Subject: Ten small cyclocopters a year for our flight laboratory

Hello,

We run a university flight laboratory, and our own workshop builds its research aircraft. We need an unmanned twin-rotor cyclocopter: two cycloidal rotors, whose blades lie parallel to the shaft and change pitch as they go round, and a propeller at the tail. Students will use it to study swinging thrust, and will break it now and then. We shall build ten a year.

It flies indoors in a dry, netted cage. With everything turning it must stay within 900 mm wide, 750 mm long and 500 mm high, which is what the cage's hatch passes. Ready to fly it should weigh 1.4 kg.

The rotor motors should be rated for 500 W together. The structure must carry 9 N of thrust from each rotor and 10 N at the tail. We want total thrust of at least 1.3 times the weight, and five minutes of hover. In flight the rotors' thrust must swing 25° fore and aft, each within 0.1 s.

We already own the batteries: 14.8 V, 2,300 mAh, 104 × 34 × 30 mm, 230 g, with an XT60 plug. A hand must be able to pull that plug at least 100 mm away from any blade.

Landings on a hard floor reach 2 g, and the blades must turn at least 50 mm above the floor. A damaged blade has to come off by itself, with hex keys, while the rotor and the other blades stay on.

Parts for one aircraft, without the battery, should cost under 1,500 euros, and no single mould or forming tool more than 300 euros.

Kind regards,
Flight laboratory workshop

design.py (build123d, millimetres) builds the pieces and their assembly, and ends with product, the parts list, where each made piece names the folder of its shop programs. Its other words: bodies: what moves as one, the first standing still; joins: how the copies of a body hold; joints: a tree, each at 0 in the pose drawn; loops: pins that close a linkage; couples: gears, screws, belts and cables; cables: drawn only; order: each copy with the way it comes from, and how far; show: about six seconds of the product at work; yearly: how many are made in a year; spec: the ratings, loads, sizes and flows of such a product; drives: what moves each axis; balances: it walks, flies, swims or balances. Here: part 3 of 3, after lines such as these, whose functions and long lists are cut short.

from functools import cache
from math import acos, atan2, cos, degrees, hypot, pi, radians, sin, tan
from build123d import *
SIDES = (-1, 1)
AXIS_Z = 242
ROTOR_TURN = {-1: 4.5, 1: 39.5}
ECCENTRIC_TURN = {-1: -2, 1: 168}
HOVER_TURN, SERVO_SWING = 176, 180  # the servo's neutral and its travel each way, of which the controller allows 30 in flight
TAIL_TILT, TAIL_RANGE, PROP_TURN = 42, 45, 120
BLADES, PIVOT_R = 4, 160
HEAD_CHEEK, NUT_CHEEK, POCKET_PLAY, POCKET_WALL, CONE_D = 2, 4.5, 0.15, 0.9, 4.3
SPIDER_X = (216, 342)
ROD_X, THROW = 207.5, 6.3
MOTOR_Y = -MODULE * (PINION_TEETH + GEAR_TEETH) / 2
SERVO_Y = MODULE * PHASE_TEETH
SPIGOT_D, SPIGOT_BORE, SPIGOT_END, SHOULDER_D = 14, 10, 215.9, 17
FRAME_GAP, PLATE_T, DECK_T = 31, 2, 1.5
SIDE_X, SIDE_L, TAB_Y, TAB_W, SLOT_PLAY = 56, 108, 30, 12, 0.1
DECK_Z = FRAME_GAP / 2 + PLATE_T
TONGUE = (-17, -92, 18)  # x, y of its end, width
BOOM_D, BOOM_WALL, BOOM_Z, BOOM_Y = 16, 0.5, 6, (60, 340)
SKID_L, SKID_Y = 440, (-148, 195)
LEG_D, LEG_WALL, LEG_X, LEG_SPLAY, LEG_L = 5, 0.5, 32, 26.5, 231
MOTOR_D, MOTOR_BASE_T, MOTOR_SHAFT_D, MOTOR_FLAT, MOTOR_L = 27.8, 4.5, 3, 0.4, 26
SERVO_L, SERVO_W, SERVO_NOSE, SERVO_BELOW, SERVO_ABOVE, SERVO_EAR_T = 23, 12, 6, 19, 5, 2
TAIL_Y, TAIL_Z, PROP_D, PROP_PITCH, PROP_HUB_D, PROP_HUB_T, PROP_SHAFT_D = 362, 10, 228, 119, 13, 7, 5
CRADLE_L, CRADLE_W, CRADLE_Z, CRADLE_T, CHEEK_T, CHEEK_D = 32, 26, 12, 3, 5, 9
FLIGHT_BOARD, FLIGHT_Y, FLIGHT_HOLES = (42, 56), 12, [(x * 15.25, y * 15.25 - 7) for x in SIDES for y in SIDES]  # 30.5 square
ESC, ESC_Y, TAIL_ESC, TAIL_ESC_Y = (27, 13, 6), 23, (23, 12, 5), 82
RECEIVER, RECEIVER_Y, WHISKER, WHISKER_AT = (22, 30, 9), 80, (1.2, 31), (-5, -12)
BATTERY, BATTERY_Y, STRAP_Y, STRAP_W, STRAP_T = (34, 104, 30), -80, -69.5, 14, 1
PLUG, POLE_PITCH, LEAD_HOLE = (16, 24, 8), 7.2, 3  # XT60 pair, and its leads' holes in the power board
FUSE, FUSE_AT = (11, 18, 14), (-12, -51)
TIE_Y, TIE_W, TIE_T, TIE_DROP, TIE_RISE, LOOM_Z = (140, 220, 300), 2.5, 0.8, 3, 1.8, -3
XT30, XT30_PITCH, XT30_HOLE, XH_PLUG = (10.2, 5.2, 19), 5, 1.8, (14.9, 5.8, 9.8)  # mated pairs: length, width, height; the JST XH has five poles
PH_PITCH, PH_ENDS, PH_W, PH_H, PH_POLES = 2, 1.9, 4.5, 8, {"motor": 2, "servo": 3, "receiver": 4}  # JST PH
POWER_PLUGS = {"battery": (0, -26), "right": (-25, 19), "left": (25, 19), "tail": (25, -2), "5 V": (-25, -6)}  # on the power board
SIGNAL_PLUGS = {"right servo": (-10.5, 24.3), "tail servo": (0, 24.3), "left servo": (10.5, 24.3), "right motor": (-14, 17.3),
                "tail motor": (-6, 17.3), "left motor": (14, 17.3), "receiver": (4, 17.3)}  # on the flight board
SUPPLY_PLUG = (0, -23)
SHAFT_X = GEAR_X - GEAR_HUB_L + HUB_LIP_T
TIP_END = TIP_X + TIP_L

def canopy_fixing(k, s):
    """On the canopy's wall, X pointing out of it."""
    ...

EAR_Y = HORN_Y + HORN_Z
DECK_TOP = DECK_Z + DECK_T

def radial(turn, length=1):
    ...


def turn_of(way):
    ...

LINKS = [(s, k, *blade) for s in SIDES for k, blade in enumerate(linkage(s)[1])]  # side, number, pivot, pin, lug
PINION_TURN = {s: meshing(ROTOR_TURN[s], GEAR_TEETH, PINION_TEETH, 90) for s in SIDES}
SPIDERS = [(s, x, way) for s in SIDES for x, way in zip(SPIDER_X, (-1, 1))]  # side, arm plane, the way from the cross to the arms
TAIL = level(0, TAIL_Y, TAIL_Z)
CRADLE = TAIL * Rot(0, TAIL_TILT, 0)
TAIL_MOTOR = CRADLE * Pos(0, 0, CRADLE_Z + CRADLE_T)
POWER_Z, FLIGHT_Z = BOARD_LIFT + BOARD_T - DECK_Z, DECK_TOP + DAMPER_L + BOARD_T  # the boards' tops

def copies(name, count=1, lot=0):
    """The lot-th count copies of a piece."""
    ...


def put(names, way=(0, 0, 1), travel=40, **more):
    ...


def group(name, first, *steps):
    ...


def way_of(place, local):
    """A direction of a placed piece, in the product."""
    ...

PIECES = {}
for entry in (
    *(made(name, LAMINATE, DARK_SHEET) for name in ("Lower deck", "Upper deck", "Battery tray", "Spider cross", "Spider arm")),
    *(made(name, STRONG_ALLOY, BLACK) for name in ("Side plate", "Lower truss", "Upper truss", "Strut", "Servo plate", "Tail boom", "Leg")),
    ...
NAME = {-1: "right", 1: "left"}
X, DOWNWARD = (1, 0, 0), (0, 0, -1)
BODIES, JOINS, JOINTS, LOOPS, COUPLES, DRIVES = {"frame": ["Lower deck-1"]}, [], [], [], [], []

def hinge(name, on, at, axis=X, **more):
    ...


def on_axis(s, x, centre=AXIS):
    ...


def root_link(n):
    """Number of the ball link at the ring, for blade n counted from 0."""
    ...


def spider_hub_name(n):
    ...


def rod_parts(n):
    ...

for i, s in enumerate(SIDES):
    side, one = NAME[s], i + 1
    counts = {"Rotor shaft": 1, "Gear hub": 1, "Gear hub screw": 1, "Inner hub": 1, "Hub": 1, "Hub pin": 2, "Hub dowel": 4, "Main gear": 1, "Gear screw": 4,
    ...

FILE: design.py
for n, (s, k, pivot_at, pin_at, lug_at) in enumerate(LINKS):
    side, blade, rod_body = NAME[s], f"{NAME[s]} blade {k + 1}", f"{NAME[s]} rod {k + 1}"
    counts = {"Blade frame": 1, "Blade skin": 1, "Blade counter skin": 1, "Blade cap": 2, "Pivot screw": 2, "Pivot nut": 2, "Blade link screw": 1,
              "Blade link nut": 1, "Link ball": 1}
    BODIES[blade] = [c for name, count in counts.items() for c in copies(name, count, n)] + copies("Pivot bearing inner", 2 * BLADES, n // BLADES)[k::BLADES]
    JOINTS.append(hinge(blade, f"{side} rotor", on_axis(s, sum(SPIDER_X) / 2, pivot_at)))
    if k:
        BODIES[rod_body] = rod_parts(n)
        JOINTS.append(hinge(rod_body, f"{side} ring", on_axis(s, ROD_X, lug_at)))
    LOOPS.append({"between": [rod_body if k else f"{side} ring", blade], "at": on_axis(s, ROD_X, pin_at), "axis": X})
    JOINS += [[c, f"Blade frame-{n + 1}", "glue"] for name in ("Blade skin", "Blade counter skin", "Pivot nut", "Blade link nut") for c in copies(name, counts[name], n)]
    JOINS += [[name, f"Blade frame-{n + 1}", "snap"] for name in copies("Blade cap", 2, n)]

BODIES["tail tilt"] = ["Tail cradle-1", "Servo horn-3", "Tail motor stator-1", *copies("Horn screw", 2, 2), *copies("Tail motor screw", 4)]
BODIES["propeller"] = ["Tail motor bell-1", "Propeller-1", "Propeller nut-1"]
MOTOR_AXIS = way_of(CRADLE, (0, 0, 1))
JOINTS += [hinge("tail tilt", "frame", TAIL.position, (0, 1, 0), range=[-TAIL_RANGE - TAIL_TILT, TAIL_RANGE - TAIL_TILT]),
           hinge("propeller", "tail tilt", TAIL_MOTOR.position, MOTOR_AXIS)]
DRIVES += [{"joint": "tail tilt", "by": ["Servo case-3", "Servo horn-3"], "rated": 0.15, "peak": 0.4, "speed": 600},
           {"joint": "propeller", "by": ["Tail motor stator-1", "Tail motor bell-1"], "rated": 0.14, "peak": 0.17, "speed": 57600}]  # 14 A and 17 A; 10 N at 9,600 rpm
for n in range(len(SPIDERS)):
    JOINS += [[name, spider_hub_name(n), "press"] for name in (f"Hub pin-{n + 1}", *copies("Hub dowel", 2, n))]
    JOINS += [[name, f"Spider cross-{n + 1}", "press"] for name in copies("Arm dowel", 2 * BLADES, n)]
    JOINS += [[*pair, "glue"] for pair in zip(copies("Pivot bearing outer", BLADES, n), copies("Spider arm", BLADES, n))]
JOINS += [join for k in range(4) for join in ([f"Leg-{k + 1}", f"Leg rail-{k % 2 + 1}", "glue"], [f"Leg-{k + 1}", f"Skid tee-{k + 1}", "glue"], [f"Skid tee-{k + 1}", f"Skid-{k // 2 + 1}", "glue"])]
JOINS += [join for k in range(8) for join in ([f"Sleeve plug-{k + 1}", f"Skid-{k // 4 + 1}", "glue"], [f"Sleeve plug-{k + 1}", f"Foot sleeve-{k // 2 + 1}", "press"])]
JOINS += [[name, "Tail boom-1", "clamp"] for name in ("Boom clamp-1", "Tail mount-1")] + [[name, "Tail boom-1", "tie"] for name in copies("Cable tie", len(TIE_Y))]
JOINS += [["Hinge pin-1", "Tail mount-1", "press"], ["Hinge clip-1", "Hinge pin-1", "snap"]]
JOINS += [[*pair, "snap"] for pair in zip(copies("Canopy pin", 4), copies("Grommet", 4))]
BOARD_PLUGS = {"Power board-1": [*copies("Controller plug", 3), "Supply plug-1"],
               "Flight board-1": ["Supply plug-2", *copies("Servo plug", 3), *copies("Throttle plug", 3), "Receiver plug-1"]}
JOINS += [[name, board_name, "solder"] for board_name, names in BOARD_PLUGS.items() for name in names]
# Foam tape, which peels off
JOINS += [["Receiver-1", "Upper deck-1", "glue"], *([name, "Lower deck-1", "glue"] for name in ("Tail controller-1", "Battery plug-1", "Fuse-1")),
          *([f"Main controller-{k}", f"Side plate-{k}", "glue"] for k in (1, 2))]
JOINS += [["Battery strap-1", name, "tie"] for name in ("Battery-1", "Battery tray-1")]  # hook and loop
# Every metal thread without a nylon insert gets medium thread locker, which a key undoes; listed are those that turn or hold a motor
LOCKED = [*((copies("Hub screw", 4, n), spider_hub_name(n)) for n in range(len(SPIDERS))),
          *((copies(name, count, i), f"{part}-{i + 1}") for i in range(2) for name, count, part in
            (("Gear screw", 4, "Gear hub"), ("Gear hub screw", 1, "Gear hub"), ("Link screw", 3, "Cross ring"), ("Pinion screw", 1, "Pinion"),
             ("Eccentric screw", 2, "Phase gear"), ("Motor screw", 3, "Main motor stator"))),
          *((copies("Horn screw", 2, k), f"Servo horn-{k + 1}") for k in range(3)),
          *(([f"Arm nut-{k + 1}"], f"Arm screw-{k + 1}") for k in range(len(SPIDERS) * BLADES)),
          (copies("Tail motor screw", 4), "Tail motor stator-1")]
JOINS += [[name, part, "glue"] for names, part in LOCKED for name in names]


def board_steps(name):
    return [group(name, [name], put(BOARD_PLUGS[name])), put(f"@{name}")]


def outrigger_steps(i, s):
    """Side plate with its motor and bearing, struts, tip housing with its servo, and the upper truss over them."""
    one, out, back = i + 1, (s, 0, 0), (-s, 0, 0)
    root_bearing, tip_bearing = ([f"{name} bearing {ring_name}-{one}" for ring_name in ("outer", "inner")] for name in ("Shaft", "Tip"))
    dowels = copies("Tip dowel", 4, i)
    return [
        group(f"side {one}", [f"Side plate-{one}"], put(f"Bearing housing-{one}", out), put(root_bearing, back), put(copies("Housing screw", 3, i), back),
              put([f"Main motor stator-{one}", f"Main motor bell-{one}"], out), put(copies("Motor screw", 3, i), back), put(f"Pinion-{one}", back),
              put(f"Pinion screw-{one}", radial(PINION_TURN[s]), 10), put(f"Main controller-{one}", out)),
        put(f"@side {one}", travel=60), put(copies("Strut", 2, i)),
        group(f"tip {one}", [f"Tip housing-{one}"], put(dowels[:2], DOWNWARD, 10), put(dowels[2:], travel=10), put(tip_bearing, out),
              put(f"Servo plate-{one}", out), put(copies("Servo plate screw", 2, i), out),
              put(f"Servo case-{one}", back), put(copies("Servo screw", 2, i), back), put(f"Servo horn-{one}", out),
              put(f"Servo gear-{one}", out), put(copies("Horn screw", 2, i), out)),
        put(f"@tip {one}", travel=60), put(copies("Truss screw", 2, i), DOWNWARD, 15),
        put(f"Upper truss-{one}"), put(copies("Truss screw", 2, 2 + i))]


def spider_steps(n):
    """On the bench: the spider is built on its dowels, and pinned to the bare shaft."""
    s, _, way = SPIDERS[n]
    ahead, behind = (s * way, 0, 0), (-s * way, 0, 0)
    return [group(f"spider {n + 1}", [spider_hub_name(n)], put(copies("Hub dowel", 2, n), ahead, 10), put(f"Spider cross-{n + 1}", ahead),
                  put(copies("Hub screw", 4, n), ahead), put(copies("Arm dowel", 2 * BLADES, n), ahead, 10),
                  put(copies("Spider arm", BLADES, n), ahead), put(copies("Arm screw", BLADES, n), ahead), put(copies("Arm nut", BLADES, n), behind),
                  put([*copies("Pivot bearing outer", BLADES, n), *copies("Pivot bearing inner", BLADES, n)], ahead, 10)),
            put(f"@spider {n + 1}", (s, 0, 0), 150), put(f"Hub pin-{n + 1}", radial(ROTOR_TURN[s]), 20)]


def rod_steps(n):
    s, k, _, pin_at, lug_at = LINKS[n]
    along, out = (pin_at - lug_at).normalized(), (s, 0, 0)
    ends = [put([f"Link socket-{n + 1}", f"Link ball-{n + 1}"], along, 20)]
    if not k:
        return [put(f"Pitch rod-{n + 1}", along, 20), *ends]
    return [group(f"rod {n + 1}", [f"Pitch rod-{n + 1}"], *ends, put([f"Link socket-{root_link(n)}", f"Link ball-{root_link(n)}"], -along, 20)),
            put(f"@rod {n + 1}", out), put(f"Link screw-{root_link(n) - 2 * BLADES}", out)]


def shaft_steps(i, s):
    """The eccentric with its rods on the spigot; the shaft with its spiders from outside, and the gear from inside."""
    one, out, back, up = i + 1, (s, 0, 0), (-s, 0, 0), radial(ROTOR_TURN[s])
    return [
        group(f"eccentric {one}", [f"Cross ring-{one}"], put([f"Ring bearing outer-{one}", f"Ring bearing inner-{one}"], out), put(f"Eccentric-{one}", back),
              put(f"Phase gear-{one}", back), put(f"Retainer-{one}", out), put(copies("Eccentric screw", 2, i), out)),
        put(f"@eccentric {one}", out), put(f"Eccentric clip-{one}", -radial(ECCENTRIC_TURN[s])),
        *(step for k in range(BLADES) for step in rod_steps(BLADES * i + k)),
        group(f"rotor {one}", [f"Rotor shaft-{one}"], *spider_steps(2 * i), *spider_steps(2 * i + 1)), put(f"@rotor {one}", out, SPIGOT_END - SHAFT_X + 10),
        group(f"gear {one}", [f"Main gear-{one}"], put(f"Gear hub-{one}", back), put(copies("Gear screw", 4, i), out)),
        put(f"@gear {one}", back, 26), put(f"Gear hub screw-{one}", up, 30),
    ]


def blade_steps(n):
    """Finished and weighed on the bench, then slipped over its arms and rod and screwed on through its ends."""
    s, _, pivot_at, pin_at, _ = LINKS[n]
    out, back, normal = (s, 0, 0), (-s, 0, 0), radial(turn_of(pin_at - pivot_at) + 90)
    nuts, screws, caps = (copies(name, 2, n) for name in ("Pivot nut", "Pivot screw", "Blade cap"))
    link_nut = {"put": [f"Blade link nut-{n + 1}"], "path": [[s * NUT_CHEEK, 0, 0], list(normal * 15)]}
    return [group(f"blade {n + 1}", [f"Blade frame-{n + 1}"], put(nuts[0], out, 10), put(nuts[1], back, 10), link_nut,
                  put(f"Blade skin-{n + 1}", normal * s, 15), put(f"Blade counter skin-{n + 1}", normal * -s, 15)),
            put(f"@blade {n + 1}", normal, 30), put([screws[0], f"Blade link screw-{n + 1}"], back, 70), put(screws[1], out, 70),
            put(caps[0], back, 15), put(caps[1], out, 15)]


def skid_steps(k):
    leg_way = way_of(Rot(SIDES[k] * LEG_SPLAY, 0, 0), (0, 0, -1))
    steps = [put(copies("Leg", 2, k), leg_way, 30), put(copies("Skid tee", 2, k), leg_way, 30), put(f"Skid-{k + 1}", X, SKID_L)]
    for i, s in enumerate(SIDES):
        n = 2 * k + i
        steps += [put(f"Sleeve plug-{2 * n + 2}", (s, 0, 0), 100), put(f"Foot sleeve-{n + 1}", (s, 0, 0), 100), put(f"Sleeve plug-{2 * n + 1}", (s, 0, 0), 30)]
    return steps


FIXING_WAYS = [way_of(canopy_fixing(k, s), X) for k in range(2) for s in SIDES]

ORDER = [
    {"put": ["Lower deck-1"]}, put(copies("Board spacer", 4)), *board_steps("Power board-1"), put(copies("Board screw", 4)), put(copies("Board nut", 4, 1), DOWNWARD, 15),
    put(copies("Leg rail", 2), DOWNWARD), put(copies("Rail screw", 8), DOWNWARD, 15), put(copies("Rail nut", 8)),
    *(group(f"outrigger {i + 1}", [f"Lower truss-{i + 1}"], *outrigger_steps(i, s), *shaft_steps(i, s)) for i, s in enumerate(SIDES)),
    put("@outrigger 1", travel=80), put("@outrigger 2", travel=80),
    put(copies("Frame post", 4)[::2], (0, -1, 0), 15), put(copies("Frame post", 4)[1::2], (0, 1, 0), 15), put(copies("Post screw", 4), DOWNWARD, 15),
    put(["Tail controller-1", "Battery plug-1", "Fuse-1"]),
    put("Boom clamp-1"), put("Tail boom-1", (0, 1, 0), 70),
    group("upper deck", ["Upper deck-1"], put("Battery tray-1"), put(copies("Tray screw", 4), DOWNWARD, 15), put(copies("Tray nut", 4)),
          put(copies("Battery stop", 2)), put(copies("Stop screw", 4), DOWNWARD, 15),
          put(copies("Board damper", 4)), put(copies("Board nut", 4), DOWNWARD, 15), *board_steps("Flight board-1"), put(copies("Damper screw", 4)),
          put("Receiver-1"), put(copies("Canopy post", 4), DOWNWARD), put(copies("Canopy post screw", 8))),
    put("@upper deck", travel=60), put(copies("Post screw", 4, 1)), put(copies("Clamp screw", 4), travel=60), put(copies("Clamp nut", 4), DOWNWARD, 15),
    group("cradle", ["Tail cradle-1"], put(["Tail motor stator-1", "Tail motor bell-1"], MOTOR_AXIS), put(copies("Tail motor screw", 4), tuple(-v for v in MOTOR_AXIS)),
          put(["Servo case-3", "Servo horn-3"], (0, 1, 0)), put(copies("Horn screw", 2, 2), (0, -1, 0))),
    group("tail", ["Tail mount-1"], put("@cradle"), put(copies("Tail servo screw", 2), (0, 1, 0)), put("Hinge pin-1", (0, -1, 0)),
          put("Hinge clip-1", (-1, 0, 0), 20)),
    put("@tail", (0, 1, 0)), put("Mount screw-1", (-1, 0, 0)), put("Mount nut-1", X, 15),
    *skid_steps(0), *skid_steps(1),
    *(step for n in range(len(LINKS)) for step in blade_steps(n)),  # blades matched to 0.1 g; tape at a tip trims each rotor's balance
    put("Propeller-1", MOTOR_AXIS), put("Propeller nut-1", MOTOR_AXIS),
    put("Battery-1"), {"put": ["Battery strap-1", *copies("Cable tie", len(TIE_Y))], "in_place": "tied"},
    group("canopy", ["Canopy-1"], *(put(f"Grommet-{k + 1}", way, 15) for k, way in enumerate(FIXING_WAYS))),
    put("@canopy", travel=100), *(put(f"Canopy pin-{k + 1}", way, 15) for k, way in enumerate(FIXING_WAYS)),
]


def lead(d, colour, *points):
    """points: (x, y, z from the rotor axis), with a direction after it where that matters; or a body's name before both."""
    through = []
    for p in points:
        body, p = (p[0], p[1:]) if isinstance(p[0], str) else ("frame", p)
        through.append([body, [p[0], p[1], AXIS_Z + p[2]], *p[3:]])
    for k, point in enumerate(through):
        if len(point) == 2:
            before, after = (Vector(through[min(max(k + step, 0), len(through) - 1)][1]) for step in (-1, 1))
            here = Vector(point[1])
            point.append(tuple(sum(((b - a).normalized() for a, b in ((before, here), (here, after)) if (b - a).length), Vector()).normalized()))
    return {"d": d, "finish": f"{colour} rubber", "through": through}


def three_cores(*points):
    """A servo lead: ground, 5 V and signal in one bundle."""
    cores = (("brown", (0.5, 0.5, -0.3)), ("red", (-0.5, -0.5, -0.3)), ("black", (0, 0, 0.6)))
    return [lead(1.1, colour, *((*(a + b for a, b in zip(p, shift)), *p[3:]) for p in points)) for colour, shift in cores]


def on_cradle(local, way):
    at = (CRADLE * Pos(local)).position
    return ("tail tilt", at.X, at.Y, at.Z - AXIS_Z, way_of(CRADLE, way))


# Rails
#   14.8 V, 17 A in hover and 50 A at the peak: battery, XT60 plug (pulled to make the craft safe), 50 A fuse, power board J1; 2.5 mm2 silicone lead.
#     J2 and J3 feed the 30 A controllers of the rotor motors, J4 the tail's 20 A controller: each 17 A at the peak, behind its own 20 A fuse, in 18 AWG silicone lead.
#   5 V, 5 A: the step-down converter on the power board, behind a 3 A fuse; J5 takes it to the flight board on doubled contacts, with the battery's voltage
#     for the alarm and the throttle's cap. The flight board passes it to the three servos (1.4 A each at stall).
#   Logic, 4.7 V and 3.3 V, 0.1 A: behind a diode and a hold-up capacitor on the flight board, for the receiver, the controller and the gyro.
# Signals: the receiver's PPM goes to the flight board, which pulses three controllers and three servos. The motors run without sensors, and
#   the servos read their own potentiometers. The transmitter's arming switch, or loss of its signal, cuts all three motors.
# The signal plugs are keyed and have two poles for a controller, three for a servo and four for the receiver.
# A controller's signal and ground are drawn as one lead, and so is each doubled pair of the 5 V lead
AFT, FORE, UPWARD = (0, 1, 0), (0, -1, 0), (0, 0, 1)
ESC_X, ESC_AFT, ESC_TOP = SIDE_X + PLATE_T + ESC[2] / 2, ESC_Y + ESC[1] / 2, ESC[2] + SIDE_X + PLATE_T
PLUG_Z, TAIL_ESC_Z, BATTERY_Z = PLUG[2] / 2 - DECK_Z, TAIL_ESC[2] / 2 - DECK_Z, DECK_TOP + DECK_T + BATTERY[2] / 2


def to_header(name):
    """Up through the upper deck's window and over into that plug on the flight board."""
    x, y = SIGNAL_PLUGS[name]
    top = FLIGHT_Z + PH_H
    return (x, 48, DECK_TOP, UPWARD), (x, 48, top + 2, UPWARD), (x, FLIGHT_Y + y, top + 2, DOWNWARD), (x, FLIGHT_Y + y, top, DOWNWARD)


def on_power_board(name, dx=0, dy=0, height=0):
    x, y = POWER_PLUGS[name]
    return (x + dx, y + dy, POWER_Z + height, DOWNWARD)


CABLES = []
for pole, colour in ((1, "red"), (-1, "black")):
    half = pole * POLE_PITCH / 2
    x, nose = TONGUE[0] + half, BATTERY_Y - BATTERY[1] / 2
    plug_out, over_board = (x, TONGUE[1] + PLUG[1], PLUG_Z, AFT), ((half - 3, -31, 1), on_power_board("battery", half))
    if pole > 0:
        fuse_in, fuse_out = ((FUSE_AT[0], FUSE_AT[1] + s * FUSE[1] / 2, PLUG_Z + rise, AFT) for s, rise in zip(SIDES, (0, 6)))
        CABLES += [lead(3.6, colour, plug_out, fuse_in), lead(3.6, colour, fuse_out, *over_board)]
    else:
        CABLES.append(lead(3.6, colour, plug_out, (x, -46, -8), *over_board))
    pin_y = pole * XT30_PITCH / 2
    CABLES += [lead(3.6, colour, (half, nose, BATTERY_Z + 2, FORE), (half, nose - 11.5, 20, DOWNWARD), (x / 2, -122, -4), (x, TONGUE[1], PLUG_Z, AFT)),
               lead(2.2, colour, (1.5 * pole, TAIL_ESC_Y - TAIL_ESC[0] / 2, TAIL_ESC_Z + 1, FORE), (1.5 * pole, 58, -11, FORE), (3 + 1.5 * pole, 32, 2),
                    (10, 4 + pin_y, 11), on_power_board("tail", 0, pin_y, XT30[2]))]
    for s in SIDES:
        z = 1.3 * pole
        CABLES.append(lead(2.2, colour, (s * ESC_X, ESC_AFT, z, AFT), (s * ESC_X, ESC_AFT + 2, z, AFT), (s * 52, 41, z, (-s, 0, 0)),
                           (s * 36, 30 + pin_y, 11), on_power_board(NAME[s], 0, pin_y, XT30[2])))
for s in SIDES:
    side, inward = NAME[s], (-s, 0, 0)
    for k, colour in enumerate(("red", "orange", "yellow")):
        x = ESC_TOP + 1 + 2.3 * k
        CABLES.append(lead(2.2, colour, (s * ESC_TOP, ESC_Y + 2.4 * (k - 1), 8, (s, 0, 1)), (s * (x + 3), 12, 21), (s * (x + 1), -8, 23, FORE),
                           (s * (SIDE_X + PLATE_T + 2.5), MOTOR_Y + 12.8 - 1.2 * k, 5.4 + 2.1 * k, (-s * 0.3, -0.9, -0.5))))
    CABLES += [lead(1.4, "white", (s * ESC_X, ESC_AFT, 6, AFT), (s * 53, 38.5, 6, inward), (s * 26, 45, 8), *to_header(f"{side} motor")),
               *three_cores((s * (TIP_END - SERVO_BELOW), SERVO_Y, -12, inward), (s * 110, 36, -13), (s * 72, 40, -9), (s * 54, 41, -6, inward),
                            (s * 30, 49, 0), *to_header(f"{side} servo"))]
for k, colour in enumerate(("red", "black", "orange")):
    x = 2.3 * (k - 1)
    CABLES.append(lead(2.2, colour, (x, TAIL_ESC_Y + TAIL_ESC[0] / 2, TAIL_ESC_Z + 1, AFT), (x, 106, -10), (x, 134, LOOM_Z, AFT), (x, TIE_Y[-1] + 2, LOOM_Z, AFT),
                       (x + 13, 312, -4 - x), (x + 21, 322, 10), (x + 15, 331, 23), on_cradle((x, -MOTOR_D / 2, CRADLE_Z + CRADLE_T + 2.5), AFT)))
SUPPLY_TOP = (SUPPLY_PLUG[0], FLIGHT_Y + SUPPLY_PLUG[1], FLIGHT_Z + XH_PLUG[2])
AERIAL_Z = BOOM_Z + (BOOM_D + TIE_RISE) / 2
CABLES += [
    lead(1.4, "white", (-4.5, TAIL_ESC_Y - TAIL_ESC[0] / 2, TAIL_ESC_Z + 1, FORE), (-5, 58, -8), *to_header("tail motor")),
    *three_cores((8, TAIL_Y + EAR_Y + SERVO_BELOW, TAIL_Z - 3, AFT), (8, 415, -3, DOWNWARD), (7, 400, -14, FORE), (-4, 350, -15), (-4.8, TIE_Y[-1] + 2, LOOM_Z + 1, FORE),
                 (-4.8, 134, LOOM_Z + 1, FORE), (-5, 108, -7, FORE), (5.5, 68, -7.5), (5.5, 57, -7.5, FORE), *to_header("tail servo")),
    *three_cores((4, RECEIVER_Y - RECEIVER[1] / 2, DECK_TOP + 5, FORE), (4, 54, FLIGHT_Z + 10), (4, 41, FLIGHT_Z + 20, FORE), *to_header("receiver")[2:]),
    *three_cores((*SUPPLY_TOP, UPWARD), (-13, -10, SUPPLY_TOP[2] + 9, (-1, 0, 0)), (-27, -7, FLIGHT_Z, DOWNWARD), on_power_board("5 V", height=XH_PLUG[2])),
    # The second aerial is screened but for its last 31 mm. It runs on top of the boom, away from the motor's leads, and its tip hangs 60 clear below
    lead(1.8, "orange", (-7, RECEIVER_Y + RECEIVER[1] / 2, DECK_TOP + 4, AFT), (-5, 114, DECK_TOP + 3), (0, 134, AERIAL_Z, AFT), (0, TIE_Y[-1] + 2, AERIAL_Z, AFT),
         (-12, 313, 12), (-18, 328, -3), (-16, 372, -36, (0, 0.5, -1)), (-20, 358, -53), (-20, 333, -54, FORE)),
]
# The battery's balance lead hangs under the nose, where the charger reaches it; two of its five cores are drawn
CABLES += [lead(1.6, colour, (-11 - d, BATTERY_Y - BATTERY[1] / 2, BATTERY_Z, FORE), (-23 - d, -139, 21, DOWNWARD), (-29 - d, -112, 2), (-29 - d, -80, -4),
                (-29 - d, -72, -30, DOWNWARD), (-27 - d, -58, -58)) for d, colour in ((0, "red"), (1.7, "black"))]

HOVER = {s: HOVER_TURN - ECCENTRIC_TURN[s] for s in SIDES}


def flying(turns, vector, tilt, seconds):
    """Both rotors have run so many turns, with their thrust swung by vector and the tail tilted for yaw."""
    move = {"tail tilt": tilt - TAIL_TILT, "propeller": 1080 * turns}
    for s in SIDES:
        move.update({f"{NAME[s]} rotor": 360 * turns, f"{NAME[s]} eccentric": HOVER[s] + vector})
    return {"move": move, "seconds": seconds, "steady": True}


product = {
    "name": "Cyclocopter", "yearly": 10, "balances": True,
    "pieces": PIECES, "bodies": BODIES, "joins": JOINS, "joints": JOINTS, "loops": LOOPS, "couples": COUPLES, "drives": DRIVES,
    "cables": CABLES, "order": ORDER,
    "show": [flying(0, 0, 0, 1), flying(1, 0, 0, 1.5), flying(2, 30, -30, 1.2), flying(3, -30, 30, 1.3), flying(4, 0, 0, 1)],
    "spec": {"grams": 1400, "volts": 14.8, "watts": 500,
             "loads": [{"on": f"Rotor shaft-{i + 1}", "newtons": 9, "way": UPWARD, "at": on_axis(s, sum(SPIDER_X) / 2)} for i, s in enumerate(SIDES)]
             + [{"on": "Tail cradle-1", "newtons": 10, "way": MOTOR_AXIS}]},
}
